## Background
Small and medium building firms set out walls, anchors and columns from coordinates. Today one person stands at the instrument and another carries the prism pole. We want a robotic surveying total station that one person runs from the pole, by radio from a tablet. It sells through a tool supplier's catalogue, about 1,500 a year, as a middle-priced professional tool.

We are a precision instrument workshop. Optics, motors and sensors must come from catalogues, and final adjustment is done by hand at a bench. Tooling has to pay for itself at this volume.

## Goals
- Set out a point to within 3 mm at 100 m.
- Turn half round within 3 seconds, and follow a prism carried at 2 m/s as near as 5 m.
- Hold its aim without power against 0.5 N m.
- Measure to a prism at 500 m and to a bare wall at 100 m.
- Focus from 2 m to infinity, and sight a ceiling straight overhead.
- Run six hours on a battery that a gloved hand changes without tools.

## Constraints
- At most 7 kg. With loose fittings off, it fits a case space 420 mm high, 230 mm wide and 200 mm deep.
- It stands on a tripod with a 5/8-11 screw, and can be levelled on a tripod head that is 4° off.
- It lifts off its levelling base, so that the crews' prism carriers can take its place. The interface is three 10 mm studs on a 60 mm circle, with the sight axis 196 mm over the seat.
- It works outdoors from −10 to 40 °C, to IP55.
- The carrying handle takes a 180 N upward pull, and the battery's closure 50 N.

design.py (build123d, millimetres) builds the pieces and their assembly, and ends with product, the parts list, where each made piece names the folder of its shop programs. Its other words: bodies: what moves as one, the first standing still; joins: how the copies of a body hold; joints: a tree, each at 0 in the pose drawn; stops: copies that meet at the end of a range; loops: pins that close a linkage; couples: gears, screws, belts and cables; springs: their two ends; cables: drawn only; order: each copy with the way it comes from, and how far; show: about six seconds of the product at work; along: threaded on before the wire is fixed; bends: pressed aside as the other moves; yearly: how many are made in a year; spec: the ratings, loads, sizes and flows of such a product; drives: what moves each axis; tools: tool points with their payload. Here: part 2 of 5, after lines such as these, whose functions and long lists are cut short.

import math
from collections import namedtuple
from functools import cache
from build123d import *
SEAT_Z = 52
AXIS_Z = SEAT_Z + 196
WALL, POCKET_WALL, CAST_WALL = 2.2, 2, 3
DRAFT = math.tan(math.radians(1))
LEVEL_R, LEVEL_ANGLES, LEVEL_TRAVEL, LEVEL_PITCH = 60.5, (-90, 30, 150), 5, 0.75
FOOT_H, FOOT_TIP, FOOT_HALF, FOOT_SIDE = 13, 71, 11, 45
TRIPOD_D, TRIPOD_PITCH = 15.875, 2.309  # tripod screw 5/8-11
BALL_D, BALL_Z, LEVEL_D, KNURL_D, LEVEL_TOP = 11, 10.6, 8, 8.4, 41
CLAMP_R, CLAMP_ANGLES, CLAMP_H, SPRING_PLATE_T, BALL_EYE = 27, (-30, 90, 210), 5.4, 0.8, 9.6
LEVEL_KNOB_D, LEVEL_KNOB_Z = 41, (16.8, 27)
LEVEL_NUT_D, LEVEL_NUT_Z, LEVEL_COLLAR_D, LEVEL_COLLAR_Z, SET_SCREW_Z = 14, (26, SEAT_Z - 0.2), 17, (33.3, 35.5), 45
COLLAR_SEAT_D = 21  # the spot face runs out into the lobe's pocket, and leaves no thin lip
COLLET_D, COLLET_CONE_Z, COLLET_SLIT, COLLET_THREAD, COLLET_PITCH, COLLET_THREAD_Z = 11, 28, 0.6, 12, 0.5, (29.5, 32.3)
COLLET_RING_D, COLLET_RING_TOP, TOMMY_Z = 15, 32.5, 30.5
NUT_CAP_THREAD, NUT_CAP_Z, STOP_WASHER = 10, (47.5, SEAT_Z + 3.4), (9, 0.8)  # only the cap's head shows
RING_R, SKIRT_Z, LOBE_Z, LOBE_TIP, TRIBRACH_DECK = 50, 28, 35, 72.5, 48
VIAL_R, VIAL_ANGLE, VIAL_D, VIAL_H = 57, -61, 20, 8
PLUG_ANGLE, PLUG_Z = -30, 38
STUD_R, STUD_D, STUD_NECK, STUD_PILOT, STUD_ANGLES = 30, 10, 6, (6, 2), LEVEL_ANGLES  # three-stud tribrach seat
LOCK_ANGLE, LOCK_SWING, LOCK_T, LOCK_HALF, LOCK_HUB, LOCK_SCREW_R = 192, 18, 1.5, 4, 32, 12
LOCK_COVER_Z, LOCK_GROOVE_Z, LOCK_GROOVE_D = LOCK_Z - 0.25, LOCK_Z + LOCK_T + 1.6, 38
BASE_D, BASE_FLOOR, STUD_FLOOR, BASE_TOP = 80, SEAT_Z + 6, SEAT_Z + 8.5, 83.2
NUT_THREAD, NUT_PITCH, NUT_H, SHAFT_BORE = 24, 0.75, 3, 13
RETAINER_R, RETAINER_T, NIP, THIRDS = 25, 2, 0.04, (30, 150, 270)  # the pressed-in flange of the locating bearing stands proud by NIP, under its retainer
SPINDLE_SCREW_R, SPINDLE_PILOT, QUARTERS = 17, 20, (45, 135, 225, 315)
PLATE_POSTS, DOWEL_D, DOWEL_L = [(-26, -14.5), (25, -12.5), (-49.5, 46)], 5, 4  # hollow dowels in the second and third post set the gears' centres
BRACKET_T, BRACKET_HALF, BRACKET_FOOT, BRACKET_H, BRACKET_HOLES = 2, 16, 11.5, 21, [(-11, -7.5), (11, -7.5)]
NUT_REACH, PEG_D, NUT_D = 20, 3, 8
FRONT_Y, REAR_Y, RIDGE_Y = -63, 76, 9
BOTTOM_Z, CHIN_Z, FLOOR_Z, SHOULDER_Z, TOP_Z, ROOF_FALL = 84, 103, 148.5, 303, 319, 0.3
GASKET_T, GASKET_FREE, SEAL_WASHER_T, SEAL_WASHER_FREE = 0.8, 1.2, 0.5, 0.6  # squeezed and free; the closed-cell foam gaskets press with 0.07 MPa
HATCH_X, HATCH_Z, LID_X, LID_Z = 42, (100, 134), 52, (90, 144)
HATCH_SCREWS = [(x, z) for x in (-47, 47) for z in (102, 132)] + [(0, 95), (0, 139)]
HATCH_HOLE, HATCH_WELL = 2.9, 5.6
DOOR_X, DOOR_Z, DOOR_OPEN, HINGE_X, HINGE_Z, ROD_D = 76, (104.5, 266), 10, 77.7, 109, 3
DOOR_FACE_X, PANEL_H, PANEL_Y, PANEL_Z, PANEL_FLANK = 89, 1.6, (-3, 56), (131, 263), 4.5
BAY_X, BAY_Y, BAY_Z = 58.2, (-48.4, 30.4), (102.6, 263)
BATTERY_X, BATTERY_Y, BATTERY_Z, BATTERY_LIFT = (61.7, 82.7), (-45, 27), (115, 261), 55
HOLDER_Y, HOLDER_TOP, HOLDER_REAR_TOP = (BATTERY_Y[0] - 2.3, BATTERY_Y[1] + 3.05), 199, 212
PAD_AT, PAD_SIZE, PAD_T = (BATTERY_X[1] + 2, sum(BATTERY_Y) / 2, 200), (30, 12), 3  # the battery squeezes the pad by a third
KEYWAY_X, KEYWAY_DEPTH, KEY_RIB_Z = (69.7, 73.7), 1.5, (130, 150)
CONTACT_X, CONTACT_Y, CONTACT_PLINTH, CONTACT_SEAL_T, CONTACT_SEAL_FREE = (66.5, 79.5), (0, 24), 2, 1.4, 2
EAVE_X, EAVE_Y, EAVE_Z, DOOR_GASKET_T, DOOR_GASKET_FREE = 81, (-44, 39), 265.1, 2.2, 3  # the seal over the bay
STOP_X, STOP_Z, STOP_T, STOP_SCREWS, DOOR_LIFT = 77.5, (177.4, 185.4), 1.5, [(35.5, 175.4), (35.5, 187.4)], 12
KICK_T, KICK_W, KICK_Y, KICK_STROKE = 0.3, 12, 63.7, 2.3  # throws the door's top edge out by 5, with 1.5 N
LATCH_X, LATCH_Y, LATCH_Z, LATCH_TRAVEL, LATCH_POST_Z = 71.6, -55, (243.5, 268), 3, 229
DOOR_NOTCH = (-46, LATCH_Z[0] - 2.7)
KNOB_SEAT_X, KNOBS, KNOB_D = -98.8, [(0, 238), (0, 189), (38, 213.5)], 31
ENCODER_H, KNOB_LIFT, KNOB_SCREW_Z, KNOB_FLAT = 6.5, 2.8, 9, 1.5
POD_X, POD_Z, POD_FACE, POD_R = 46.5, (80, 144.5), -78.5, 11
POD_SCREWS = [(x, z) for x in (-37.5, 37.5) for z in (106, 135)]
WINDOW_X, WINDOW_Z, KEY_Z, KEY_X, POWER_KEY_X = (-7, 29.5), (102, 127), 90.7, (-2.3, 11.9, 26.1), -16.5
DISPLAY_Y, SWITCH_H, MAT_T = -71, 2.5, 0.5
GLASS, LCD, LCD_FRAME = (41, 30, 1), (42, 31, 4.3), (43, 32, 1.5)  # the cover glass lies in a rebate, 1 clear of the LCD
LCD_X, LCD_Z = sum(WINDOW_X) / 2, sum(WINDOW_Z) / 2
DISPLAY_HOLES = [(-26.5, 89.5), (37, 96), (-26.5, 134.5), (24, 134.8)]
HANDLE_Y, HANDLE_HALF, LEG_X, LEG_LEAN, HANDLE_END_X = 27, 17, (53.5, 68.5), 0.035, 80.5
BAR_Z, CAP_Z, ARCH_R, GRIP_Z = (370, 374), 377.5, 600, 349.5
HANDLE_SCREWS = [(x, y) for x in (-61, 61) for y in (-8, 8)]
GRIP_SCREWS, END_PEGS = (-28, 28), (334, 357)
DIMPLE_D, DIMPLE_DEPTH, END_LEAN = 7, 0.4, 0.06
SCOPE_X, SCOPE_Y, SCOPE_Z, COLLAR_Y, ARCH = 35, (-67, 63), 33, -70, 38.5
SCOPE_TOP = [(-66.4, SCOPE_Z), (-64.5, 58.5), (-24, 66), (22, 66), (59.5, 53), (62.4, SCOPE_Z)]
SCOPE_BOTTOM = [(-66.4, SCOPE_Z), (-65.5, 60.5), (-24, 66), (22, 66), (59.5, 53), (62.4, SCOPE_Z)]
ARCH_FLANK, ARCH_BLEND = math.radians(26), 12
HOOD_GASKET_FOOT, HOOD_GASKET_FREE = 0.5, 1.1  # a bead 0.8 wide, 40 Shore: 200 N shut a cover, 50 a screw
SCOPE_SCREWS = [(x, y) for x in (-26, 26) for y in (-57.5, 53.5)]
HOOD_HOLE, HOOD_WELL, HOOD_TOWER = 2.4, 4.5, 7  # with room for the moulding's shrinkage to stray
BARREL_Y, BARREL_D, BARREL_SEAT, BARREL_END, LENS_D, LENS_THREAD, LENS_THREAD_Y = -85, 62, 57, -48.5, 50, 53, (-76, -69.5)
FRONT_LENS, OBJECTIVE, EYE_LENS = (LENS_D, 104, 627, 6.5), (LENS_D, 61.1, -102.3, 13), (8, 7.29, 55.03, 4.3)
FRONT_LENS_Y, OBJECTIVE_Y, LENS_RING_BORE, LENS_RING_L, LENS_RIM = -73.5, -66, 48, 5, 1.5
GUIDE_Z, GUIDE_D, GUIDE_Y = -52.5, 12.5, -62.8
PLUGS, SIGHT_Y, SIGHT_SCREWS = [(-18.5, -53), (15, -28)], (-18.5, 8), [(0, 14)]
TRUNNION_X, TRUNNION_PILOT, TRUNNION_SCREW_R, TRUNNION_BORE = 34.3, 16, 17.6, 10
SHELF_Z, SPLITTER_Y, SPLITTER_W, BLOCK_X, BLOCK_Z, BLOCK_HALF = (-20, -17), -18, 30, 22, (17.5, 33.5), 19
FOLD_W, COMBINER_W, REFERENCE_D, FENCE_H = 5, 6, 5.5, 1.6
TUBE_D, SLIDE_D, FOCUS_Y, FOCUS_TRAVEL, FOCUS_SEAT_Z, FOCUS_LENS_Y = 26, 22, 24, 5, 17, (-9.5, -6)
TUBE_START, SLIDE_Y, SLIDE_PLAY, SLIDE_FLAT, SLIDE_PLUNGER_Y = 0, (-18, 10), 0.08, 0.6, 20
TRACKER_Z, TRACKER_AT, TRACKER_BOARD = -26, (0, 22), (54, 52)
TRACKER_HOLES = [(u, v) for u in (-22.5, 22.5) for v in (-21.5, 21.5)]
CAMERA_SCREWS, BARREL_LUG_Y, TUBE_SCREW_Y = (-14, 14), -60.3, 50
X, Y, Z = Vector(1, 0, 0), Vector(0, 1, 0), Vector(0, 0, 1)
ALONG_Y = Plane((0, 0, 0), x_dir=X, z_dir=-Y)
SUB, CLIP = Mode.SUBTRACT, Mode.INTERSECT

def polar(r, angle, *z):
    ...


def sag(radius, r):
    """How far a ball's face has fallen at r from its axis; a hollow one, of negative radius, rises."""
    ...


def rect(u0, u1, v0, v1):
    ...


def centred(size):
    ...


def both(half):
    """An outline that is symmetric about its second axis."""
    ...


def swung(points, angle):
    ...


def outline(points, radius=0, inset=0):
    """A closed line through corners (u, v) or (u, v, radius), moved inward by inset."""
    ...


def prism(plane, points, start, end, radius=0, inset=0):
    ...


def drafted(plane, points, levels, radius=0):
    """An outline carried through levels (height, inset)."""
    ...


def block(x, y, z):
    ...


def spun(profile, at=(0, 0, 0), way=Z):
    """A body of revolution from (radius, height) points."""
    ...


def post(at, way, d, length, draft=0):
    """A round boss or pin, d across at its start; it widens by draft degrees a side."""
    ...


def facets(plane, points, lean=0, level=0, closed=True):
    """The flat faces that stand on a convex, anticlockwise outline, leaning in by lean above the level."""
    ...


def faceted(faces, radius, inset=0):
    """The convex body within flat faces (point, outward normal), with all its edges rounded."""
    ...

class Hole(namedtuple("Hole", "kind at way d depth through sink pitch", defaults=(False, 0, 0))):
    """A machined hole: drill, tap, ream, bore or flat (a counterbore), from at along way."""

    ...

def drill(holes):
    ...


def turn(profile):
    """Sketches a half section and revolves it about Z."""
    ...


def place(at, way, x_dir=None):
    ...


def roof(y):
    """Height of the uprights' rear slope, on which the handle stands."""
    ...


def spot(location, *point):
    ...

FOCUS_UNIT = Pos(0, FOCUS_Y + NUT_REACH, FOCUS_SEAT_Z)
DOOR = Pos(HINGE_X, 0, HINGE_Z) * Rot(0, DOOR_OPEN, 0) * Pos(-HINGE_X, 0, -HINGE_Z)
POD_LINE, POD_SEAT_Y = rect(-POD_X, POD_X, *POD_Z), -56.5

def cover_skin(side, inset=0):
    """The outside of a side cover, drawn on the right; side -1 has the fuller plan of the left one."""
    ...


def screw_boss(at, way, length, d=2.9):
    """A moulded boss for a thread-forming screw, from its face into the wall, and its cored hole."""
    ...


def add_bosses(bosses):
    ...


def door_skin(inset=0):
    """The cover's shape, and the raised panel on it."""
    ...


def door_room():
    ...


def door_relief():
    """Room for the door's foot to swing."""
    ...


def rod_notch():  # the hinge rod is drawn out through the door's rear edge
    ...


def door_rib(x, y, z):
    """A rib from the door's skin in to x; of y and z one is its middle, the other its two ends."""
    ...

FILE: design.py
@cache
def make_door():
    notch_y, notch_z = DOOR_NOTCH
    with BuildPart() as door:
        add(door_skin())
        add(door_room(), mode=SUB)
        line = [(-80, DOOR_Z[0]), (90, DOOR_Z[0]), (90, DOOR_Z[1]), (notch_y, DOOR_Z[1], 1.5), (notch_y, notch_z + 7, 2), (notch_y - 6, notch_z, 2),
            (-80, notch_z)]
        add(drafted(Plane.YZ, line, [(DOOR_X + 0.3, 0), (DOOR_X + 20, 0.35)]), mode=CLIP)
        add(door_relief(), mode=SUB)
        add(rod_notch(), mode=SUB)
        add(drafted(Plane.YZ, rect(LATCH_Y - 2, LATCH_Y + 2, notch_z - 4, notch_z - 0.2), [(DOOR_X + 2.7, 0.05), (90, -0.05)]) & cover_skin(1, 1))
        add(block((DOOR_X + 0.5, DOOR_X + 2.7), (LATCH_Y - 1.95, LATCH_Y + 1.95), (notch_z - 3.95, LATCH_Z[0] - 0.3)))  # tongue for the latch
        add(door_rib(81.3, HOLDER_Y[0] - 1.1, (120, 169)))  # the holder's walls are glued along these two
        add(door_rib(81.5, HOLDER_Y[1] + 1.05, (120, HOLDER_REAR_TOP - 1)))
        add([door_rib(PAD_AT[0], PAD_AT[1] + s * (PAD_SIZE[1] / 2 - 0.5), [PAD_AT[2] + t * (PAD_SIZE[0] / 2 + 0.5) for t in (-1, 1)]) for s in (-1, 0, 1)])  # under the pad
        add(door_rib(STOP_X + STOP_T + KICK_T - KICK_STROKE, KICK_Y, STOP_Z))  # bends the kick spring
        add(door_rib(EAVE_X + DOOR_GASKET_T, EAVE_Y, EAVE_Z - 0.2))  # presses the gasket
        for y, z in ((9, 0.8), (0.8, 9)):  # the cross that marks the tilt axis for the tape
            add((Pos(0, 0, AXIS_Z) * prism(Plane.YZ, centred((y, z)), DOOR_FACE_X - 2, DOOR_FACE_X + 3)) - door_skin(0.4), mode=SUB)
    return door.part


STOP_OPEN = [spot(DOOR.inverse(), STOP_X, 0, z) for z in STOP_Z]  # the stop's face as the open door meets it
LEDGE_Z = (STOP_OPEN[0].Z - 1.5, STOP_Z[1] + 1)
STOP_WINDOW_Z = LEDGE_Z[0] - DOOR_LIFT


def holder_rooms():
    """The battery's pocket, the room under its floor, the ramp under the stop's window, and slots in the floor for the contact block and for rain."""
    (front, rear), floor, back = BATTERY_Y, BATTERY_Z[0], BATTERY_X[0] - 0.25
    ramp = [(rear - 1, STOP_WINDOW_Z - 7.5), (rear + 1.2, STOP_WINDOW_Z + 0.6), (rear - 1, STOP_WINDOW_Z + 0.6)]
    return [drafted(Plane.YZ, rect(front - 0.25, rear + 0.25, floor, 260), [(back, 0), (95, -0.32)], 0.6),
            drafted(Plane.YZ, rect(front - 0.3, rear + 0.3, 90, floor - 2.4), [(50, 0.1), (95, -0.32)], 0.6),
            drafted(Plane.YZ, ramp, [(back, 0), (95, -0.32)]),
            *[drafted(Plane.YZ, rect(*y, floor - 3, floor + 0.5), [(CONTACT_X[0], 0), (95, -0.3)]) for y in (CONTACT_Y, (-39, -34), (-22, -17))]]


def stop_slot():
    """A window in the holder's rear wall: a ledge that meets the stop when the door is open, and under it the way out for the stop."""
    (low, high), (sill, top), edge = STOP_OPEN, LEDGE_Z, STOP_X + STOP_T + 1
    ledge = [(low.X + (high.X - low.X) * (z - low.Z) / (high.Z - low.Z), z) for z in LEDGE_Z]
    return prism(ALONG_Y, [(50, STOP_WINDOW_Z), (edge, STOP_WINDOW_Z), (edge, top, 1), (*ledge[1], 0.8), ledge[0], (50, sill)], -70, -BATTERY_Y[1] - 0.1)


def key_window():
    """Through the back wall, behind the key rib."""
    line = rect(BATTERY_Y[0] - 0.15, BATTERY_Y[0] + KEYWAY_DEPTH, KEY_RIB_Z[0] - 0.3, KEY_RIB_Z[1] + 0.3)
    return drafted(Plane.YZ, line, [(BAY_X, -0.12), (KEYWAY_X[0] + 0.4, 0)])


@cache
def make_battery_holder():
    back, (front, rear), bottom, (low, high), key = BAY_X + 1.2, HOLDER_Y, DOOR_Z[0] + 0.3, KEY_RIB_Z, KEYWAY_X[1] - 0.4
    line = [(front, bottom), (rear, bottom), (rear, HOLDER_REAR_TOP), (-20, HOLDER_REAR_TOP), (-33, HOLDER_TOP), (front, HOLDER_TOP)]
    with BuildPart() as holder:
        add(drafted(Plane.YZ, line, [(back, 0), (95, -0.33)], 1))
        add(drafted(Plane.YZ, rect(-13, -5, HOLDER_REAR_TOP - 1, HOLDER_REAR_TOP + 0.3), [(back, 0), (BATTERY_X[0] - 0.25, -0.02)]))  # pad for the gate
        add([drafted(Plane.YZ, rect(front - 0.95, front + 1.1, z - 1, z + 1), [(back + 2, 0.22), (90, -0.1)]) for z in (172, 179, 186)])  # rubbing ribs
        add(drafted(Plane.YZ, rect(BAY_Y[0], front + 1, HINGE_Z - 3.4, HINGE_Z + 3.4), [(HINGE_X - 3.2, 0.1), (90, -0.05)]))  # bears on the front lug
        add(door_room(), mode=CLIP)
        add(holder_rooms(), mode=SUB)
        add(stop_slot(), mode=SUB)
        add(prism(ALONG_Y, [(back + 1, low - 0.1), (key, low), (key, high - 3), (key - 1.6, high), (back + 1, high + 0.1)],
            -BATTERY_Y[0] - KEYWAY_DEPTH + 0.3, -front - 1))  # key rib: a battery that is turned round stops on it, well over the blades
        add(key_window(), mode=SUB)
        add(post((HINGE_X, -60, HINGE_Z), Y, ROD_D + 0.2, 100), mode=SUB)
    return holder.part


def make_contact_seal():  # rings the blades, inside the battery's recess
    with BuildPart() as seal:
        add(prism(Plane.XY, rect(*CONTACT_X, *CONTACT_Y), 0, CONTACT_SEAL_FREE, 1))
        add(prism(Plane.XY, rect(*CONTACT_X, *CONTACT_Y), 0, CONTACT_SEAL_FREE, 3.5, 3), mode=SUB)
    return seal.part


def make_latch():
    low, high = LATCH_Z
    nose = [(LATCH_X + 0.1, -62.6), (79, -61.8), (82.4, -59.3, 2), (83.4, -49), (LATCH_X + 0.1, -47.9)]
    with BuildPart() as latch:
        add(prism(Plane.XY, nose, low - 1, high + 1) & drafted(Plane.YZ, rect(-70, -40, low, high), [(LATCH_X, 0), (80, 0.15), (85, 2.5)], 1))
        add(block((LATCH_X + 0.1, LATCH_X + 2.5), (LATCH_Y - 4.6, LATCH_Y + 4.6), (215.4, low + 1)))
        add(drafted(Plane.YZ, rect(-60.3, -50, low + 2, high - 2), [(LATCH_X, 0), (77.5, 0.15), (80.3, 1.8)], 0.8), mode=SUB)
        add(prism(Plane.YZ, rect(LATCH_Y - 2.3, LATCH_Y + 2.3, LATCH_POST_Z - LATCH_TRAVEL - 2.2, LATCH_POST_Z + 2.2), 70, 76, 2.1), mode=SUB)
        add(block((70, 76), (LATCH_Y - 2.2, LATCH_Y + 2.2), (low - 3.5, low - 0.01)), mode=SUB)
        add(prism(ALONG_Y, [(DOOR_X + 2.9, low + 0.6), (DOOR_X + 2.9, low - 2.2), (DOOR_X + 3.4, low - 2.2), (DOOR_X + 5.8, low + 0.6)], -LATCH_Y - 1.9,
            -LATCH_Y + 1.9))  # hook with its lead-in
    return latch.part


LATCH_COVER_X, LATCH_COVER_T = LATCH_X + 2.7, 1.5


def make_latch_cover():
    with BuildPart() as cover:  # keeps the latch in its guide and takes the pull on its hook
        with BuildSketch():
            add(Face(outline(rect(LATCH_Y - 4.6, LATCH_Y + 4.6, 215.3, LATCH_Z[0] - 2.6), 1)))
            with Locations((LATCH_Y, LATCH_POST_Z)):
                Circle(1.2, mode=SUB)
        extrude(amount=LATCH_COVER_T)
    return cover.part


def make_battery_pad():
    with BuildPart() as pad:  # presses on the battery from the door
        with BuildSketch():
            RectangleRounded(*PAD_SIZE, 2)
        extrude(amount=PAD_T)
    return pad.part


KNOB_HOLES = [Hole("drill", (0, KNOB_D / 2, KNOB_SCREW_Z), -Y, 3.2, 3, True), Hole("tap", (0, 8.5, KNOB_SCREW_Z), -Y, 3, 8.5 - KNOB_FLAT, True)]  # for the set screw


def knob_moulding():
    r = KNOB_D / 2
    with BuildPart() as knob:
        turn([(r, 0), (r - 0.3, 11), (r - 2.5, 14.3, 2), (0, 14.3), (0, 12.3), (r - 3.6, 12.3), (r - 2.3, 10.4), (r - 2, 0)])
        add([post(polar(r + 0.7, a, -0.1), Z, 2.6, 14.6, 1.5) for a in range(0, 360, 15)], mode=SUB)
        add([post((0, 0, 5.5), Z, 9.2, 7.2, 1), drafted(Plane.XY, rect(-3, 3, 2, 8.4), [(5.5, 0), (12.7, -0.12)], 1)])
        add(post((0, 0, 5), Z, 6.25, 7.3, -0.6) - drafted(Plane.XY, rect(-4, 4, KNOB_FLAT + 0.05, 4), [(4, 0.1), (13, 0)]), mode=SUB)  # 6 mm D shaft
    return knob.part


def make_side_knob():
    with BuildPart() as knob:
        add(knob_moulding())
        drill(KNOB_HOLES)
    return knob.part


def hatch_shell(inset=0):
    line = rect(-LID_X, LID_X, *LID_Z)
    return drafted(ALONG_Y, line, [(-REAR_Y - 6 + inset, 2.5 + inset), (-REAR_Y - 3.5 + inset / 2, 0.2 + inset), (-REAR_Y - GASKET_T + inset, inset)], 7)


def make_rear_cover():
    with BuildPart() as cover:
        add(hatch_shell())
        add(hatch_shell(WALL), mode=SUB)
        add([post((x, REAR_Y + GASKET_T, z), Y, 7.6, 3.6, 2) & hatch_shell(0.6).translate((0, 0.6, 0)) for x, z in HATCH_SCREWS])
        add([post((x, REAR_Y, z), Y, 4.8, 1, 3) for x, z in HATCH_SCREWS])  # collars that stop on the frame
        add([post((x, REAR_Y + 3, z), Y, HATCH_WELL, 4, 1) for x, z in HATCH_SCREWS], mode=SUB)
        add([post((x, REAR_Y - 1, z), Y, HATCH_HOLE, 5, 1) for x, z in HATCH_SCREWS] + [post((0, REAR_Y, sum(LID_Z) / 2), Y, 6, 8, 0.5)], mode=SUB)
    return cover.part


def make_rear_gasket():
    with BuildPart() as gasket:
        add(prism(Plane.XY, rect(-LID_X, LID_X, *LID_Z), 0, GASKET_FREE, 7, 0.2))
        add(prism(Plane.XY, rect(-HATCH_X, HATCH_X, HATCH_Z[0] + 0.5, HATCH_Z[1] - 0.5), 0, GASKET_FREE, 5), mode=SUB)
        with Locations(*HATCH_SCREWS):
            Cylinder(2.55, 3, mode=SUB)
    return gasket.part


# ---- Display pod
def pod_shell(inset=0):
    face = rect(-POD_X + 4.7, POD_X - 4.7, POD_Z[0] + 2.5, POD_Z[1] - 5.7)
    rows = [(-FRONT_Y + GASKET_T - inset, POD_LINE, POD_R, 0), (70 - inset * 0.3, POD_LINE, POD_R, 0.4), (-POD_FACE - 0.8 - inset * 0.8, face, 7, -0.6),
        (-POD_FACE - inset, face, 7, 0.4 - inset * 0.3)]
    return Solid.make_loft([ALONG_Y.offset(h) * outline(line, r, more + inset) for h, line, r, more in rows], ruled=True)


def keys(plane, levels):
    power = drafted(plane, rect(POWER_KEY_X - 4, POWER_KEY_X + 4, KEY_Z - 4, KEY_Z + 4), levels, 3.9)
    return [power] + [drafted(plane, rect(x - 5.7, x + 5.7, KEY_Z - 3, KEY_Z + 3), levels, 2) for x in KEY_X]


def glass_rebate():
    inner = POD_FACE + WALL
    return Pos(LCD_X, 0, LCD_Z) * drafted(ALONG_Y, centred(GLASS), [(-inner - 0.5, -0.25), (GLASS[2] - inner, -0.2)])


@cache
def make_pod():
    inner = POD_FACE + WALL
    with BuildPart() as pod:
        add(pod_shell())
        add(pod_shell(WALL), mode=SUB)
        for (x, z), y, d in [(p, FRONT_Y, 2.9) for p in POD_SCREWS] + [(p, DISPLAY_Y, 2.2) for p in DISPLAY_HOLES]:
            solid, hole = screw_boss((x, y, z), -Y, y - inner + 1.3, d)
            add(solid & (pod_shell(0.7) + block((-41, 41), (-66, FRONT_Y), (100, 139))))
            add(hole, mode=SUB)
        add(drafted(ALONG_Y, rect(*WINDOW_X, *WINDOW_Z), [(-inner - 0.5, 0.4), (-POD_FACE + 0.5, -0.3)], 0.8), mode=SUB)
        add(glass_rebate(), mode=SUB)
        add(keys(ALONG_Y, [(-inner - 0.5, -0.2), (-POD_FACE + 0.5, -0.3)]), mode=SUB)
    return pod.part


def make_pod_gasket():
    with BuildPart() as gasket:
        add(prism(Plane.XY, POD_LINE, 0, GASKET_FREE, POD_R, 0.3))
        add(prism(Plane.XY, rect(-32.5, 32.5, POD_Z[0] + 5, POD_Z[1] - 4.5), 0, GASKET_FREE, 4), mode=SUB)
        with Locations(*POD_SCREWS):
            Cylinder(3.2, 3, mode=SUB)
    return gasket.part


def make_lcd_frame():
    width, height, thickness = LCD_FRAME
    with BuildPart() as frame:  # soft foam, squeezed by a third: it keeps dust out of the gap, and no push on the glass reaches the LCD
        with BuildSketch():
            RectangleRounded(width, height, 2)
            RectangleRounded(width - 6, height - 6, 1, mode=SUB)
        extrude(amount=thickness)
    return frame.part


def make_key_mat():
    inner, line = -POD_FACE - WALL, rect(POWER_KEY_X - 6.6, KEY_X[-1] + 8, KEY_Z - 6, KEY_Z + 6.4)
    with BuildPart() as mat:
        add(prism(ALONG_Y, line, -DISPLAY_Y - 0.4, inner + 0.3, 3.5))  # the rim seals: pod and display board squeeze it by 12%
        add([prism(ALONG_Y, line, low, high, 3.5, 1) for low, high in ((-DISPLAY_Y - 1, inner - MAT_T), (inner, inner + 1))], mode=SUB)
        add(keys(ALONG_Y, [(inner - 0.3, 0), (inner + 3.2, 0.1), (inner + 3.7, 0.7)]))
        add([post((x, DISPLAY_Y - SWITCH_H - 0.3, KEY_Z), -Y, 3, inner + DISPLAY_Y - SWITCH_H - 0.6, 2) for x in (POWER_KEY_X, *KEY_X)])
        add([prism(ALONG_Y, rect(x - 7.6, x - 6.6, KEY_Z - 3, KEY_Z + 3), -DISPLAY_Y, inner - 0.3, 0.4) for x in KEY_X])  # feet between the keys
    return mat.part


# ---- Handle: origin on the floor under its middle
def arch(top, x):
    return top - x * x / (2 * ARCH_R)


def bow(top, x):
    """The corner that rounds into an arch with its crown at top, between x and -x."""
    return (0, top + 0.33 * x * x / ARCH_R, 0.85 * ARCH_R)


def leg(z):
    return LEG_X[1] - LEG_LEAN * (z - TOP_Z)


HANDLE_LINE = [(leg(300), 300), (leg(366), 366), (57, 371.4, 12), bow(BAR_Z[1], 57), (-57, 371.4, 12), (-leg(366), 366), (-leg(300), 300)]
WINDOW_LINE = [(39, 295), (43, 312), (LEG_X[0], 322, 14), (LEG_X[0] - 1.2, 367.2, 10), bow(BAR_Z[0], 50), (-LEG_X[0] + 1.2, 367.2, 10), (-LEG_X[0], 322, 14),
    (-43, 312), (-39, 295)]
HANDLE_FOOT = Plane((0, 0, roof(HANDLE_Y)), x_dir=X, z_dir=(0, ROOF_FALL, 1))


def leg_pocket():
    half = HANDLE_HALF - 2.8
    line = [(-half, roof(HANDLE_Y - half) + 4), (half, roof(HANDLE_Y + half) + 4), (half, 363.5), (-half, 363.5)]
    return drafted(Plane.YZ, line, [(LEG_X[0] + 2.6, 0.6), (LEG_X[1] + 2, 0)], 1.5)


@cache
def handle_casting():
    with BuildPart() as handle:
        add(drafted(ALONG_Y, HANDLE_LINE, [(-HANDLE_HALF, 0.3), (0, 0), (HANDLE_HALF, 0.3)]))
        add(drafted(ALONG_Y, WINDOW_LINE, [(-HANDLE_HALF - 0.1, -1.5), (-HANDLE_HALF + 1.2, -0.3), (0, 0), (HANDLE_HALF - 1.2, -0.3),
            (HANDLE_HALF + 0.1, -1.5)]), mode=SUB)
        split(bisect_by=HANDLE_FOOT)
        pocket = leg_pocket().cut(*[post((PEG_X, 0, z), -X, 6.4, 12, 2) for z in END_PEGS])
        add([pocket, pocket.mirror(Plane.YZ)], mode=SUB)
    return handle.part


def handle_seat(y):
    return roof(HANDLE_Y + y) + 3


PEG_X = 64.5
HANDLE_HOLES = [
    *[h for x, y in HANDLE_SCREWS for h in (Hole("flat", (x, y, 372), -Z, 8, 5), Hole("flat", (x, y, 372), -Z, 7.5, 372 - handle_seat(y)))],
    *[Hole("drill", (x, y, handle_seat(y)), -Z, 4.5, 4.5, True) for x, y in HANDLE_SCREWS],
    *[Hole("flat", (x, 0, BAR_Z[1]), -Z, 6, 2.4) for x in GRIP_SCREWS], *[Hole("drill", (x, 0, BAR_Z[1] - 2.4), -Z, 3.2, 3, True) for x in GRIP_SCREWS],
    *[Hole("drill", (s * PEG_X, 0, z), X * -s, 3, 6) for s in (-1, 1) for z in END_PEGS]]


@cache
def make_handle():
    with BuildPart() as handle:
        add(handle_casting())
        drill(HANDLE_HOLES)
    return handle.part


def grip_body(inset=0):
    """A round bar that follows the arch, with upright sides above its middle."""
    half, x = HANDLE_HALF - 1.6 - inset, LEG_X[0] - 1.6 - inset
    section = Plane.YZ * Face(outline([(-half - 0.2, 380), (-half + 0.7, GRIP_Z + inset, 12.5 - inset), (half - 0.7, GRIP_Z + inset, 12.5 - inset),
        (half + 0.2, 380)]))
    pivot = Axis((0, 0, GRIP_Z - 1.5 * ARCH_R), Y)
    return Solid.revolve(section.rotate(pivot, -5), 10, pivot) & drafted(Plane.XY, rect(-x, x, -25, 25), [(335, 0.6), (380, -0.2)])


def under_bar(inset=0):
    return prism(ALONG_Y, WINDOW_LINE, -60, 60, inset=inset)


def make_grip():
    with BuildPart() as grip:
        add(grip_body())
        add(grip_body(WALL) & block((-41, 41), (-30, 30), (330, 390)) & drafted(Plane.XY, rect(-40, 40, -25, 25), [(335, 0.6), (380, -0.2)]), mode=SUB)
        add([drafted(Plane.XY, rect(s * 46 - 3.8, s * 46 + 3.8, -25, 25), [(335, 0.6), (380, -0.2)]) & grip_body(WALL) for s in (-1, 1)], mode=SUB)
        add_bosses([screw_boss((x, 0, BAR_Z[0] + 1), -Z, BAR_Z[0] - GRIP_Z - 0.5) for x in GRIP_SCREWS])
        add(under_bar(), mode=CLIP)
    return grip.part


def cap_body(inset=0):
    half, x = HANDLE_HALF - inset, leg(374) - 0.1 - inset
    section = Plane.YZ * Face(outline([(-half - 0.2, 360), (-half + 0.2, CAP_Z - 1.1 - inset, 2.6 - inset), (0, CAP_Z + 0.5 - inset, 70),
        (half - 0.2, CAP_Z - 1.1 - inset, 2.6 - inset), (half + 0.2, 360)]))
    pivot = Axis((0, 0, CAP_Z - ARCH_R), Y)
    return Solid.revolve(section.rotate(pivot, -8), 16, pivot) & drafted(Plane.XY, rect(-x, x, -25, 25), [(350, -0.2), (385, 0.2)])


def over_bar(inset=0):
    return prism(ALONG_Y, [(90, 300), (90, 355), *[p for p in HANDLE_LINE if p[1] > 360], (-90, 355), (-90, 300)], -60, 60, inset=inset)


def make_handle_cap():
    with BuildPart() as cap:
        add(cap_body())
        add(cap_body(2), mode=SUB)
        add(over_bar(), mode=SUB)
        for x, y in HANDLE_SCREWS:  # hollow pegs, which snap through the screwdriver holes
            add(spun([(0, 360.9), (3.4, 360.9), (4.1, 362.8), (3.69, 362.8), (3.85, 378), (0, 378)], (x, y, 0)) & cap_body(1))
            add(post((x, y, 360.5), Z, 4.8, 11, -1), mode=SUB)
    return cap.part


def end_body(inset=0):
    half, top = HANDLE_HALF + 0.2, 373.3
    line = [(-half, roof(HANDLE_Y - half) + 0.1), (half, roof(HANDLE_Y + half) + 0.1), (half, top - 7), (half - 6, top - 1), (-3, top), (-half + 3, top - 1.2),
        (-half, top - 4)]
    sides = [((HANDLE_END_X, 0, TOP_Z), (1, 0, END_LEAN)), ((HANDLE_END_X - 3, 0, top - 5), (1, 0, 0.8)), ((50, 0, 0), -X)]
    return faceted(facets(Plane.YZ, line, 1.5 * DRAFT, LEG_X[1]) + sides, 2.6, inset)


END_RIM = Plane((LEG_X[1] + 0.03, 0, TOP_Z), x_dir=Y, z_dir=(1, 0, LEG_LEAN))


@cache
def make_right_handle_end():
    with BuildPart() as end:
        add(end_body())
        add(end_body(2), mode=SUB)
        split(bisect_by=END_RIM)
        for z in END_PEGS:
            add(post((PEG_X, 0, z), X, 3.8, 16, 0.5) & end_body(1))
            add(post((PEG_X - 5, 0, z), X, 2.9, 6))
            add(place((HANDLE_END_X - END_LEAN * (z - TOP_Z) + 1, 0, z), (-1, 0, -END_LEAN)) * lens(DIMPLE_D, 1, DIMPLE_DEPTH), mode=SUB)
    return end.part


def make_left_handle_end():
    with BuildPart() as end:
        mirror(make_right_handle_end(), about=Plane.YZ)
    return end.part


# ---- Telescope
SCOPE_PLAN = rect(-SCOPE_X, SCOPE_X, *SCOPE_Y)

SHELF_BOSSES = [(TRACKER_AT[0] + u, TRACKER_AT[1] + v, TRACKER_Z) for u, v in TRACKER_HOLES] + [(x, SPLITTER_Y, SHELF_Z[0] - 3) for x in CAMERA_SCREWS]

SPLITTER_REAR = SPLITTER_Y + SPLITTER_W / 2
FENCES = [rect(-8, 12, SPLITTER_REAR - 0.4, SPLITTER_REAR + 2.4), rect(-SPLITTER_W / 2 - 2.2, -SPLITTER_W / 2 + 0.4, SPLITTER_Y - 13, SPLITTER_Y - 5)]  # they locate the beam splitter


def arch_line():
    """The body's rim from the front: it rises over the barrel in a blended arch."""
    peak = ARCH / math.cos(ARCH_FLANK)
    return both([(60, 0), (60, SCOPE_Z), ((peak - SCOPE_Z) / math.tan(ARCH_FLANK), SCOPE_Z, ARCH_BLEND), (0, peak, ARCH)])


def scope_room(inset=0):
    return drafted(Plane.XY, SCOPE_PLAN, [(-45, CAST_WALL - 0.3 + inset), (SHELF_Z[1], CAST_WALL + 0.4 + inset), (45, CAST_WALL - 0.6 + inset)], 6)


def scope_pins():
    """What the front and the rear slide clear; the bores are cut from there."""
    front = post((0, COLLAR_Y - 1, 0), Y, BARREL_SEAT - 1, 12, -1.5) - scope_room()
    between_lugs = drafted(ALONG_Y, rect(-6, 6, -26.6, 26.6), [(-BARREL_LUG_Y - 6, 0.4), (-SCOPE_Y[0], 0)])
    through_saddle = drafted(ALONG_Y, [polar(12.2, 22.5 + a) for a in range(0, 360, 45)], [(-SCOPE_Y[1], 0), (-FOCUS_Y - 7, 0.6)])
    return front + between_lugs, (post((0, SCOPE_Y[1] + 1, 0), -Y, TUBE_D - 1, 6, -2) - scope_room()) + through_saddle


@cache
def scope_casting():
    outside = drafted(Plane.XY, SCOPE_PLAN, [(-45, 0.8), (0, 0), (45, 0.8)], 6)
    with BuildPart() as body:
        add(outside)
        add(scope_room(), mode=SUB)
        add(drafted(Plane.XY, rect(-4, 4, SCOPE_Y[0] + 1.5, BARREL_LUG_Y + 3.6), [(-40, 0.1), (SHELF_Z[1], -0.3), (40, 0.5)], 1.5))  # lugs that lengthen the barrel's seat
        add(block((-33, 33), (-48, 61), SHELF_Z))
        for s in (-1, 1):
            add(drafted(Plane.XY, rect(s * 31 - 2.3, s * 31 + 2.3, -22, 22), [(SHELF_Z[1] - 1, 0), (22, 0.7)], 1.5))  # pad for the trunnion
            add(post((s * BLOCK_X, SPLITTER_Y, BLOCK_Z[0] + 0.5), -Z, 7.6, BLOCK_Z[0] - SHELF_Z[1] + 1.5, 0.7))
        for x, y in SCOPE_SCREWS:
            line = rect(*sorted((x - math.copysign(2.6, x), math.copysign(SCOPE_X - 1.4, x))), y - 2.4, y + 2.4)
            add(drafted(Plane.XY, [(u, v, 2 if abs(u) < abs(x) else 0) for u, v in line], [(-40, -0.1), (SHELF_Z[1], -0.4), (40, 0.3)]))
        saddle = spot(FOCUS_UNIT, *BRACKET_HOLES[0], 0).Y
        add(drafted(Plane.XY, rect(-BRACKET_HALF, BRACKET_HALF, saddle - 2.8, saddle + 2.8), [(SHELF_Z[1] - 1, -0.45), (FOCUS_SEAT_Z + 0.5, 0)], 2))  # saddle for the focus tube and its motor
        add([post((0, y, SHELF_Z[1] - 1), Z, 6.8, height, -2) for y, height in ((TUBE_SCREW_Y, 9), (SLIDE_PLUNGER_Y, 4.5))])
        add(drafted(Plane.XY, rect(-13, 13, SPLITTER_Y - 13, SPLITTER_Y + 13), [(SHELF_Z[1] - 1, -0.2), (-SPLITTER_W / 2 + 0.5, 0)], 2))
        add([drafted(Plane.XY, line, [(SHELF_Z[1] - 1, -0.1), (FENCE_H - SPLITTER_W / 2, 0)], 0.8) for line in FENCES])
        add([post((x, y, z - 0.5), Z, 5.6, SHELF_Z[0] - z + 1.5, 3) for x, y, z in SHELF_BOSSES])
        add(block((-50, 50), (-80, 80), (-SCOPE_Z, SCOPE_Z)), mode=CLIP)
        arch = (prism(ALONG_Y, arch_line(), -SCOPE_Y[0] - 3.4, -SCOPE_Y[0] + 1) & outside) - scope_room()
        add([arch, arch.mirror(Plane.XY)])
        add(post((0, COLLAR_Y - 0.5, 0), Y, 65, 5, 12) & outside.translate((0, -6, 0)))
        add(scope_pins(), mode=SUB)
        add(post((0, SPLITTER_Y, SHELF_Z[0] - 1), Z, 14, 8, 2), mode=SUB)
        add([drafted(Plane.XY, rect(s * 22 - 5.5, s * 22 + 5.5, -13.5, -3.5), [(SHELF_Z[0] - 1, 0.2), (SHELF_Z[1] + 1, -0.1)], 3) for s in (-1, 1)], mode=SUB)  # ways for the harness
    return body.part


SCOPE_HOLES = [
    *[Hole("tap", (x, y, s * SCOPE_Z), Z * -s, 2, 6) for s in (-1, 1) for x, y in SCOPE_SCREWS],
    *[Hole("tap", (0, y, SHELF_Z[0]), Z, 3, 8, True) for y in (TUBE_SCREW_Y, SLIDE_PLUNGER_Y)],
    *[Hole("tap", (x, SPLITTER_Y, BLOCK_Z[0]), -Z, 3, 11) for x in (-BLOCK_X, BLOCK_X)],
    *[Hole("ream", (x, SPLITTER_Y, BLOCK_Z[0]), -Z, DOWEL_D, DOWEL_L / 2, False, DOWEL_D + 0.5) for x in (-BLOCK_X, BLOCK_X)],
    *[Hole("tap", spot(FOCUS_UNIT, u, v, 0), -Z, 2.5, 5) for u, v in BRACKET_HOLES],
    *[Hole("tap", at, Z, 2.5, 4.5) for at in SHELF_BOSSES[:4]], *[Hole("tap", at, Z, 2, 3.6) for at in SHELF_BOSSES[4:]],
    *[Hole("flat", (s * SCOPE_X, 0, 0), X * -s, 43, SCOPE_X - TRUNNION_X) for s in (-1, 1)],
    Hole("drill", (-TRUNNION_X, 0, 0), X, TRUNNION_PILOT - 0.2, 6.5, True, TRUNNION_PILOT + 0.6),
    Hole("ream", (TRUNNION_X, 0, 0), -X, TRUNNION_PILOT, 2 * TRUNNION_X, True, TRUNNION_PILOT + 0.6),
    *[Hole("tap", (s * TRUNNION_X, *polar(TRUNNION_SCREW_R, a)), X * -s, 2.5, 6, True) for s in (-1, 1) for a in QUARTERS],
    Hole("bore", (0, COLLAR_Y, 0), Y, BARREL_SEAT, 16.5, True, BARREL_SEAT + 1), Hole("bore", (0, SCOPE_Y[1], 0), -Y, TUBE_D, 32, True, TUBE_D + 0.8)]
SCOPE_PADS = [(Vector(0, COLLAR_Y, 0), Y, 66), *[(Vector(x, SPLITTER_Y, BLOCK_Z[0]), -Z, 8.5) for x in (-BLOCK_X, BLOCK_X)],
    *[(Vector(at), Z, 6) for at in SHELF_BOSSES]]


@cache
def make_telescope_body():
    with BuildPart() as body:
        add(scope_casting())
        add([post(at, -way, d, 1) for at, way, d in SCOPE_PADS], mode=SUB)
        add(block((-17, 17), (FOCUS_Y, FOCUS_Y + NUT_REACH), (FOCUS_SEAT_Z, FOCUS_SEAT_Z + 1)), mode=SUB)
        add(Pos(0, SPLITTER_Y, 0) * prism(Plane.XY, centred((SPLITTER_W, SPLITTER_W)), -SPLITTER_W / 2, FENCE_H + 1 - SPLITTER_W / 2), mode=SUB)
        drill(SCOPE_HOLES)
    return body.part


@cache
def hood(side, inset=0):
    """The outside of the telescope's top (1) or bottom (-1) cover, drawn upward."""
    line = (SCOPE_TOP if side > 0 else SCOPE_BOTTOM)[::-1]
    return faceted(facets(Plane.YZ, line, closed=False) + [((s * (SCOPE_X - 0.6), 0, SCOPE_Z), (s, 0, 0.03)) for s in (-1, 1)] + [((0, 0, 15), -Z)], 5.3, inset)


def scoop(grow=0):
    """The hollow round the guide light."""
    rows = [(GUIDE_Y + grow, 9.5, 45.5), (-68 + grow, 22, 42)]
    hollow = Solid.make_loft([ALONG_Y.offset(-y) * outline([(-w - 2, 75), (-w, z, 5), (w, z, 5), (w + 2, 75)], 0, -grow * 0.4) for y, w, z in rows], ruled=True)
    return hollow.rotate(Axis((0, GUIDE_Y, -GUIDE_Z), X), -1)


def label_step(grow=0):
    return drafted(Plane.XY, rect(-14, 14, 22, 42), [(60 - grow, -grow), (70, -grow - 2)], 2)


@cache
def hood_room(side, inset=WALL):
    return hood(side, inset) - (label_step(inset) if side > 0 else scoop(inset))


def hood_seam(gap):
    """All that lies under a cover's rim: the body's edge, its arch round the barrel, and a gap over them."""
    return block((-60, 60), (-90, 90), (0, SCOPE_Z + gap)) + prism(ALONG_Y, arch_line(), -SCOPE_Y[0] - 3.9, -SCOPE_Y[0] + 1, inset=-gap)


def make_hood_gasket():
    with BuildPart() as gasket:  # a flat foot, and a narrow bead on it
        for outer, inner, top in ((0.8, 2.7, HOOD_GASKET_FOOT), (1.35, 2.15, HOOD_GASKET_FREE)):
            solid, hollow = [prism(Plane.XY, SCOPE_PLAN, SCOPE_Z - 1, 45, 6, inset) for inset in (outer, inner)]
            add((solid - hollow - hood_seam(0)) & hood_seam(top))
    return gasket.part


def hood_shell(side):
    with BuildPart() as cover:
        add(hood(side))
        add(label_step() if side > 0 else scoop(), mode=SUB)
        add(hood_room(side), mode=SUB)
        add(hood_seam(GASKET_T), mode=SUB)
        add([post((x, y, SCOPE_Z), Z, HOOD_TOWER, 35, 1) & hood(side, 1) for x, y in SCOPE_SCREWS])  # towers that stop on the body
        add([post((x, y, SCOPE_Z + 2), Z, HOOD_WELL, 35, 0.5) for x, y in SCOPE_SCREWS] + [post((x, y, SCOPE_Z - 1), Z, HOOD_HOLE, 4, 1) for x, y in SCOPE_SCREWS],
            mode=SUB)
    return cover.part


@cache
def make_top_cover():
    top = SCOPE_TOP[2][1]
    with BuildPart() as cover:
        add(hood_shell(1))
        add([post((x, y, 52), Z, 8.6, 20, 1) for x, y in PLUGS], mode=SUB)
        for x, y in SIGHT_SCREWS:
            add(post((x, y, top - 7), Z, 4.6, 6, 1))
            add(post((x, y, top + 0.5), -Z, 1.85, 6.3, -0.5), mode=SUB)
        add(post((0, SIGHT_Y[0] + 6, top - 4), Z, 6, 3, 1))
        add(post((0, SIGHT_Y[0] + 6, top + 0.5), -Z, 3.2, 3.1), mode=SUB)
    return cover.part


@cache
def make_bottom_cover():
    with BuildPart() as cover:
        mirror(hood_shell(-1), about=Plane.XY)
        add(post((0, GUIDE_Y - 0.9, GUIDE_Z), Y, GUIDE_D + 2, 1.6, 15))  # bezel of the guide light
        add(post((0, GUIDE_Y - 3, GUIDE_Z), Y, GUIDE_D, 6), mode=SUB)
    return cover.part


def plug_place(x, y):
    (y0, z0), (y1, z1) = SCOPE_TOP[1:3]
    return Pos(x, y, z0 + (y - y0) * (z1 - z0) / (y1 - y0))


def make_cover_plug():
    (y0, z0), (y1, z1) = SCOPE_TOP[1:3]
    slope = Vector(0, z0 - z1, y1 - y0)
    with BuildPart() as plug:
        turn([(0, -5), (4.2, -5), (4.95, -3.7), (4.95, -3.1), (4.6, -3.1), (4.5, 3), (0, 3)])  # its barb catches under the wall
        split(bisect_by=Plane((0, 0, 0.15), z_dir=slope), keep=Keep.BOTTOM)
        add(post((0, 0, -5.5), Z, 5.8, 3.6, -2), mode=SUB)
    return plug.part


def make_sight():
    front, rear = SIGHT_Y
    with BuildPart() as sight:
        add(drafted(Plane.XY, rect(-10, 10, front - 2.5, 19.5), [(0, 0), (1.6, 0.3)], 3))
        add(prism(ALONG_Y, [(-4.7, 1), (4.7, 1), (4.5, 7), (2.3, 9.6), (-2.3, 9.6), (-4.5, 7)], -rear - 1, -front + 1)
            & drafted(Plane.XY, rect(-8, 8, front, rear), [(0, 0), (11, 0.25)]))
        add(post((0, rear, 5.2), -Y, 6.05, 30, 0.5), mode=SUB)
        add(post((0, front + 6, 0.5), -Z, 3, 2.6))
        add([post((x, y, -0.5), Z, 2.4, 3, 1) for x, y in SIGHT_SCREWS], mode=SUB)
    return sight.part


LENS_Y = (FRONT_LENS_Y + sag(FRONT_LENS[1], LENS_RING_BORE / 2), OBJECTIVE_Y + OBJECTIVE[3] - sag(OBJECTIVE[2], LENS_D / 2 - LENS_RIM))  # ring and seat
LENS_SPACER_Y = (FRONT_LENS_Y + FRONT_LENS[3] - sag(FRONT_LENS[2], LENS_RING_BORE / 2), OBJECTIVE_Y + sag(OBJECTIVE[1], LENS_RING_BORE / 2))
BARREL = [(23.5, BARREL_END), (BARREL_SEAT / 2 - 0.6, BARREL_END), (BARREL_SEAT / 2 - 0.02, BARREL_END - 0.6),
          (BARREL_SEAT / 2 - 0.02, COLLAR_Y), (BARREL_D / 2, COLLAR_Y), (BARREL_D / 2, COLLAR_Y - 3), (30.3, BARREL_Y + 0.6), (29.7, BARREL_Y),
          (28.2, BARREL_Y), (27.6, BARREL_Y + 0.6), (27.6, BARREL_Y + 3), (27, BARREL_Y + 3),
          (27, LENS_THREAD_Y[0]), *[(LENS_THREAD / 2, y) for y in LENS_THREAD_Y], (LENS_D / 2 + 0.03, LENS_THREAD_Y[1]), (LENS_D / 2 + 0.03, LENS_Y[1]),
          (23.5, LENS_Y[1])]


def make_barrel():
    with BuildPart() as barrel:  # its pilot is bonded all round in the body, which fixes the sight line and seals it
        turn(BARREL)
    return barrel.part


# ---- Tribrach
FOOT_LINE = [p for a in LEVEL_ANGLES for p in swung([(FOOT_TIP, -FOOT_HALF, 3), (FOOT_TIP, FOOT_HALF, 3), (*polar(FOOT_SIDE + 4, 60), 250)], a)]
CLAMP_SPOTS = [polar(CLAMP_R, a) for a in CLAMP_ANGLES]


def foot_room(inset=0):
    return drafted(Plane.XY, FOOT_LINE, [(4 + inset, 4.2 + inset), (FOOT_H + 2, 2.7 + inset)])


def foot_casting():
    with BuildPart() as plate:
        add(drafted(Plane.XY, FOOT_LINE, [(-0.5, 2.6), (1.5, 1.3), (FOOT_H + 0.5, 0)]))
        add([post(polar(62, a + 60, -1), Z, 66, 2, -10) for a in LEVEL_ANGLES], mode=SUB)
        add(foot_room(), mode=SUB)
        add([post(polar(LEVEL_R, a, FOOT_H + 0.5), -Z, 18, 10.5, 2) for a in LEVEL_ANGLES] + [post((*p, FOOT_H + 0.5), -Z, 8, 10.5, 2) for p in CLAMP_SPOTS]
            + [post((0, 0, FOOT_H + 0.5), -Z, 23, 10.5, 2)])
        add([post(polar(LEVEL_R, a, FOOT_H + 1), -Z, BALL_D - 1, 7, -3) for a in LEVEL_ANGLES] + [post((0, 0, FOOT_H + 1), -Z, 12.8, 16, -2)], mode=SUB)
    return plate.part


FOOT_HOLES = [*[Hole("drill", polar(LEVEL_R, a, FOOT_H), -Z, BALL_D + 0.6, FOOT_H - BALL_Z + 3.74) for a in LEVEL_ANGLES],
    *[Hole("tap", (*p, FOOT_H), -Z, 4, 7.5) for p in CLAMP_SPOTS],
              Hole("tap", (0, 0, 0), Z, TRIPOD_D, FOOT_H, True, 17, TRIPOD_PITCH)]


def make_foot_plate():
    with BuildPart() as plate:
        add(foot_casting())
        add(block((-90, 90), (-90, 90), (0, FOOT_H)), mode=CLIP)
        drill(FOOT_HOLES)
    return plate.part


def make_spring_plate():
    with BuildPart() as plate:  # one of two leaves; the balls lift their tips by 0.3, with 48 N each
        add(prism(Plane.XY, FOOT_LINE, 0, SPRING_PLATE_T, inset=1.8))
        Cylinder(9, 3, mode=SUB)
        with Locations(*[polar(LEVEL_R, a) for a in LEVEL_ANGLES]):
            Cylinder(BALL_EYE / 2, 3, mode=SUB)
        with Locations(*CLAMP_SPOTS):
            Cylinder(2.25, 3, mode=SUB)
    return plate.part


CLAMP_RING = [(20, 0), (38.3, 0), (38.5, 0.2), (38.5, CLAMP_H - 0.8), (37.7, CLAMP_H), (20.5, CLAMP_H), (20, CLAMP_H - 0.5)]
CLAMP_RING_HOLES = [*[Hole("drill", (*p, CLAMP_H), -Z, 4.5, CLAMP_H, True, 9) for p in CLAMP_SPOTS],
    Hole("flat", polar(38.5, -55, 2.5), -Vector(polar(1, -55)), 3.5, 4)]


def make_clamp_ring():
    with BuildPart() as clamp:
        turn(CLAMP_RING)
        drill(CLAMP_RING_HOLES)
    return clamp.part


def level_knob_room(inset=0):
    low, high = LEVEL_KNOB_Z
    return spun([(7 + inset, low - 1), (LEVEL_KNOB_D / 2 - 3 - inset, low - 1), (LEVEL_KNOB_D / 2 - 3.3 - inset, high - WALL - inset),
        (10.2 + inset, high - WALL - inset), (10 + inset, 18.4 - inset), (7.1 + inset, 18.4 - inset)])


def make_levelling_knob():
    (low, high), r = LEVEL_KNOB_Z, LEVEL_KNOB_D / 2
    with BuildPart() as knob:
        turn([(KNURL_D / 2 - 0.04, low), (r, low), (r - 0.25, high - 0.7), (r - 1, high), (14, high), (12.5, high + 1), (7.9, high + 1), (7.7, 20.6),
            (KNURL_D / 2 - 0.04, 20.6)])
        add(level_knob_room(), mode=SUB)
        for a in range(0, 360, 45):  # eight ribbed pads between eight flutes
            add(post(polar(r + 1.6, a + 22.5, low - 0.1), Z, 5, 12, 1), mode=SUB)
            add([post(polar(r + 0.15, a + b, low - 0.1), Z, 1, 12, 1.3) for b in (-10.5, -4.5, 4.5, 10.5)], mode=SUB)
    return knob.part


TRIBRACH_LOBE = [(30, -17), (52, -15), (LOBE_TIP - 4, -11.5, 3), (LOBE_TIP, -7.5, 3), (LOBE_TIP, 7.5, 3), (LOBE_TIP - 4, 11.5, 3), (52, 15), (30, 17)]

LOBE_POCKET = [(v, u, *r) for u, v, *r in both([(12.4, 42), (11.1, 56.2, 1.1), (8.7, 56.2, 1.1), (3.5, 50.3, 4)])]


def tribrach_room():
    """What the lower die clears: the hollow, the knobs' room and the way of the lock lever."""
    hollow = post((0, 0, SKIRT_Z - 1), Z, 2 * RING_R - 5.6, TRIBRACH_DECK - SKIRT_Z + 0.5, -2) - post((0, 0, LOCK_COVER_Z - 0.5), Z, LOCK_HUB + 1, 5, 3)
    way = swung([(40, -LOCK_HALF), (60, -LOCK_HALF)], LOCK_ANGLE) + swung([(60, LOCK_HALF), (40, LOCK_HALF)], LOCK_ANGLE + LOCK_SWING)
    return hollow.fuse(*[post(polar(LEVEL_R, a, SKIRT_Z - 1), Z, LEVEL_KNOB_D + 7, LOBE_Z - SKIRT_Z + 1, -15) for a in LEVEL_ANGLES],
                       drafted(Plane.XY, way, [(SKIRT_Z - 1, -0.75), (TRIBRACH_DECK, -0.02)]), post(polar(VIAL_R, VIAL_ANGLE, SKIRT_Z - 1), Z, 19.6, 15, -2),
                       drafted(Plane.XY, swung(rect(42, VIAL_R, -7.5, 7.5), VIAL_ANGLE), [(SKIRT_Z - 1, -0.5), (SKIRT_Z + 14, 0)]),
                       *[drafted(Plane.XY, swung(LOBE_POCKET, a), [(SKIRT_Z - 1, -0.5), (TRIBRACH_DECK - 0.5, 0)]) for a in LEVEL_ANGLES])


@cache
def tribrach_casting():
    height = SEAT_Z - SKIRT_Z
    with BuildPart() as body:
        turn([(0, SKIRT_Z), (RING_R + 0.4, SKIRT_Z), (RING_R, SEAT_Z - 1), (RING_R - 1, SEAT_Z), (44, SEAT_Z), (43, SEAT_Z + 1.8), (39.8, SEAT_Z + 1.8),
            (39.6, SEAT_Z + 0.5), (0, SEAT_Z + 0.5)])
        add([drafted(Plane.XY, swung(TRIBRACH_LOBE, a), [(LOBE_Z - 4, -0.4), (SEAT_Z - 1, 0), (SEAT_Z, 1)]) for a in LEVEL_ANGLES])
        add(spun([(0, 0), (12.6, 0), (12.2, height - 0.8), (11.4, height), (0, height)], polar(VIAL_R, VIAL_ANGLE, SKIRT_Z)))
        add(drafted(Plane.XY, rect(12, 20, -54.5, -44), [(LOBE_Z - 4, -0.5), (SEAT_Z - 1, 0)]))  # web between the vial's cup and the front lobe
        add(tribrach_room(), mode=SUB)
        add([post(polar(LEVEL_R, a, SEAT_Z + 1), -Z, LEVEL_NUT_D - 1, 22, -1) for a in LEVEL_ANGLES], mode=SUB)
        add([post(polar(VIAL_R, VIAL_ANGLE, SEAT_Z + 1), -Z, VIAL_D - 1, VIAL_H - 0.6, -2), post((0, 0, SEAT_Z + 1), -Z, 16, 12, -2)], mode=SUB)
    return body.part


TRIBRACH_HOLES = [
    Hole("flat", (0, 0, SEAT_Z + 1.8), -Z, BASE_D + 0.2, 1.8), Hole("flat", polar(VIAL_R, VIAL_ANGLE, SEAT_Z), -Z, VIAL_D + 0.1, VIAL_H - 1),
    *[Hole("bore", polar(LEVEL_R, a, SEAT_Z), -Z, LEVEL_NUT_D, SEAT_Z - LOBE_Z, True, LEVEL_NUT_D + 0.6) for a in LEVEL_ANGLES],
    *[Hole("flat", polar(LEVEL_R, a, LOBE_Z), Z, COLLAR_SEAT_D, LEVEL_COLLAR_Z[1] - LOBE_Z) for a in LEVEL_ANGLES],
    *[Hole("ream", polar(STUD_R, a, SEAT_Z), -Z, STUD_D, SEAT_Z - TRIBRACH_DECK, True, STUD_D + 1) for a in STUD_ANGLES],
    *[Hole("tap", polar(LOCK_SCREW_R, a, LOCK_COVER_Z), Z, 2.5, SEAT_Z + 0.5 - LOCK_COVER_Z, True) for a in THIRDS]]
TRIBRACH_SIDE_HOLES = [*[Hole("tap", polar(LOBE_TIP + 0.2, a, SET_SCREW_Z), -Vector(polar(1, a)), 3, 6, True) for a in LEVEL_ANGLES],
                       Hole("drill", polar(RING_R + 0.3, PLUG_ANGLE, PLUG_Z), -Vector(polar(1, PLUG_ANGLE)), 12, 4.5, True)]


@cache
def make_tribrach_body():
    with BuildPart() as body:
        add(tribrach_casting())
        add(spun([(0, 40), (42, 40), (42, TRIBRACH_DECK), (LOCK_GROOVE_D / 2, TRIBRACH_DECK), (LOCK_GROOVE_D / 2, LOCK_GROOVE_Z), (LOCK_HUB / 2, LOCK_GROOVE_Z),
            (LOCK_HUB / 2, LOCK_COVER_Z), (0, LOCK_COVER_Z)]), mode=SUB)
        drill(TRIBRACH_HOLES + TRIBRACH_SIDE_HOLES)
    return body.part


def turned(profile, holes=()):
    with BuildPart() as piece:
        turn(profile)
        if holes:
            drill(holes)
    return piece.part


def round_plate(inside, outside, thickness, radius, angles, d):
    with BuildSketch() as blank:
        Circle(outside / 2)
        Circle(inside / 2, mode=SUB)
        with Locations(*[polar(radius, a) for a in angles]):
            Circle(d / 2, mode=SUB)
    return blank.sketch


LEVEL_SCREW_HOLES = [Hole("tap", (0, 0, LEVEL_TOP), -Z, 3, 6.2)]  # for the stop washer's screw


def make_levelling_screw():
    r, k = LEVEL_D / 2, KNURL_D / 2
    with BuildPart() as screw:
        turn([(0, BALL_Z), (k, BALL_Z), (k, 20.6), (3.4, 20.6), (3.4, 22.3), (r, 22.9), (r, LEVEL_TOP - 0.6), (r - 0.6, LEVEL_TOP), (0, LEVEL_TOP)])
        with Locations((0, 0, BALL_Z)):
            Sphere(BALL_D / 2)
        split(bisect_by=Plane.XY.offset(BALL_Z - 5.4))
        drill(LEVEL_SCREW_HOLES)
    return screw.part


LEVEL_STOP_Z = LEVEL_TOP - LEVEL_TRAVEL  # the floor that the stop washer meets
LEVEL_NUT_HOLES = [Hole("tap", (0, 0, LEVEL_NUT_Z[0]), Z, LEVEL_D, LEVEL_STOP_Z - LEVEL_NUT_Z[0], True, 0, LEVEL_PITCH),
    Hole("flat", (0, 0, LEVEL_NUT_Z[1]), -Z, NUT_CAP_THREAD - NUT_PITCH, LEVEL_NUT_Z[1] - LEVEL_STOP_Z),
    Hole("tap", (0, 0, LEVEL_NUT_Z[1]), -Z, NUT_CAP_THREAD, 6, False, 0, NUT_PITCH)]


def make_levelling_nut():
    r, collar, (bottom, top), (low, high) = LEVEL_NUT_D / 2 - 0.015, LEVEL_COLLAR_D / 2, LEVEL_NUT_Z, LEVEL_COLLAR_Z
    c, t, (start, end) = COLLET_D / 2, COLLET_THREAD / 2, COLLET_THREAD_Z
    with BuildPart() as nut:  # the body stands on its collar, and the cap clamps it there; its lower end is a collet of four fingers
        turn([(0, bottom), (c - 0.5, bottom), (c, COLLET_CONE_Z), (c, start - 0.5), (t, start), (t, end), (c - 0.2, end), (c - 0.2, low),
            (collar, low), (collar, high), (r, high), (r, top - 0.5), (r - 0.5, top), (0, top)])
        drill(LEVEL_NUT_HOLES)
        add([prism(Plane.XY, swung(centred((2 * LEVEL_COLLAR_D, COLLET_SLIT)), a), bottom - 1, low - 0.3) for a in (0, 90)], mode=SUB)
    return nut.part


COLLET_RING_TAP = Hole("tap", (0, 0, COLLET_RING_TOP), -Z, COLLET_THREAD, 3.5, False, 0, COLLET_PITCH)
TOMMY_HOLES = [Hole("drill", polar(COLLET_RING_D / 2, a, TOMMY_Z), -Vector(polar(1, a)), 1.5, 2, True) for a in QUARTERS]


def make_adjusting_ring():
    r, c, t, core = COLLET_RING_D / 2, COLLET_D / 2, COLLET_THREAD / 2, COLLET_RING_TAP.core / 2
    bottom, top, run_out = LEVEL_NUT_Z[0], COLLET_RING_TOP, COLLET_RING_TOP - COLLET_RING_TAP.depth
    with BuildPart() as collar:  # turned with a tommy pin, its cone closes the collet on the greased screw: up to 0.12 a side of play and wear are taken out
        turn([(c - 0.5, bottom), (r - 0.4, bottom), (r, bottom + 0.4), (r, top - 0.3), (r - 0.3, top), (t, top), (t, run_out), (core, run_out), (core, COLLET_CONE_Z),
            (c, COLLET_CONE_Z)])
        drill(TOMMY_HOLES)
    return collar.part


def make_nut_cap():
    t, (bottom, top) = NUT_CAP_THREAD / 2, NUT_CAP_Z
    with BuildPart() as cap:  # hollow for the head of the stop washer's screw
        turn([(3.25, bottom), (t - 0.5, bottom), (t, bottom + 0.5), (t, SEAT_Z - 1.2), (t - 0.6, SEAT_Z - 1.2), (t - 0.6, SEAT_Z), (7.75, SEAT_Z), (7.75, top - 0.8),
            (7, top), (0, top), (0, bottom + 3), (3.25, bottom + 3)])
        add(block((-9, 9), (-0.75, 0.75), (top - 1.2, top + 1)), mode=SUB)
    return cap.part


def make_lock_plate():
    with BuildPart() as plate:
        with BuildSketch():
            Circle(40.5)
            add(Face(outline(swung([(30, -LOCK_HALF), (64, -LOCK_HALF, 1), (64, LOCK_HALF, 1), (30, LOCK_HALF)], LOCK_ANGLE))))
            Circle(LOCK_HUB / 2 + 0.1, mode=SUB)
            for a in STUD_ANGLES:  # keyholes for the studs
                SlotArc(Edge.make_circle(STUD_R, start_angle=a % 360 - LOCK_SWING, end_angle=a % 360), STUD_NECK + 0.3, mode=SUB)
                with Locations(polar(STUD_R, a - LOCK_SWING)):
                    Circle(STUD_D / 2 + 0.4, mode=SUB)
        extrude(amount=LOCK_T)
    return plate.part


def make_lock_cover():
    with BuildPart() as cover:
        extrude(round_plate(16, 39, LOCK_T, LOCK_SCREW_R, THIRDS, 2.9), LOCK_T)
    return cover.part


def make_lock_knob():
    with BuildPart() as knob:
        add(drafted(Plane.YZ, rect(-6.3, 6.3, -3.2, 3.2), [(55, 0), (65.5, 0.2), (67, 1.4)], 2))
        add(drafted(Plane.YZ, rect(-LOCK_HALF, LOCK_HALF, -LOCK_T / 2, LOCK_T / 2), [(54, -0.13), (64.2, -0.02)]), mode=SUB)
    return knob.part


# ---- Base and azimuth bearing
BASE_HOLES = [*[Hole("tap", polar(STUD_R, a, SEAT_Z), Z, 5, STUD_FLOOR - SEAT_Z, True) for a in STUD_ANGLES],
              *[Hole("ream", polar(STUD_R, a, SEAT_Z), Z, STUD_PILOT[0], STUD_PILOT[1] + 0.2) for a in STUD_ANGLES],
              *[Hole("drill", polar(SPINDLE_SCREW_R, a, SEAT_Z), Z, 4.5, BASE_FLOOR - SEAT_Z, True, 9) for a in QUARTERS]]


def make_base():
    r, p = BASE_D / 2, SPINDLE_PILOT / 2
    with BuildPart() as base:
        turn([(p, SEAT_Z), (r - 0.6, SEAT_Z), (r, SEAT_Z + 0.6), (r, BASE_TOP - 0.4), (r - 0.4, BASE_TOP), (r - 4, BASE_TOP), (r - 4, STUD_FLOOR + 1),
            (r - 5, STUD_FLOOR), (25, STUD_FLOOR), (23, BASE_FLOOR), (p + 0.5, BASE_FLOOR), (p, BASE_FLOOR - 0.5)])
        drill(BASE_HOLES)
    return base.part
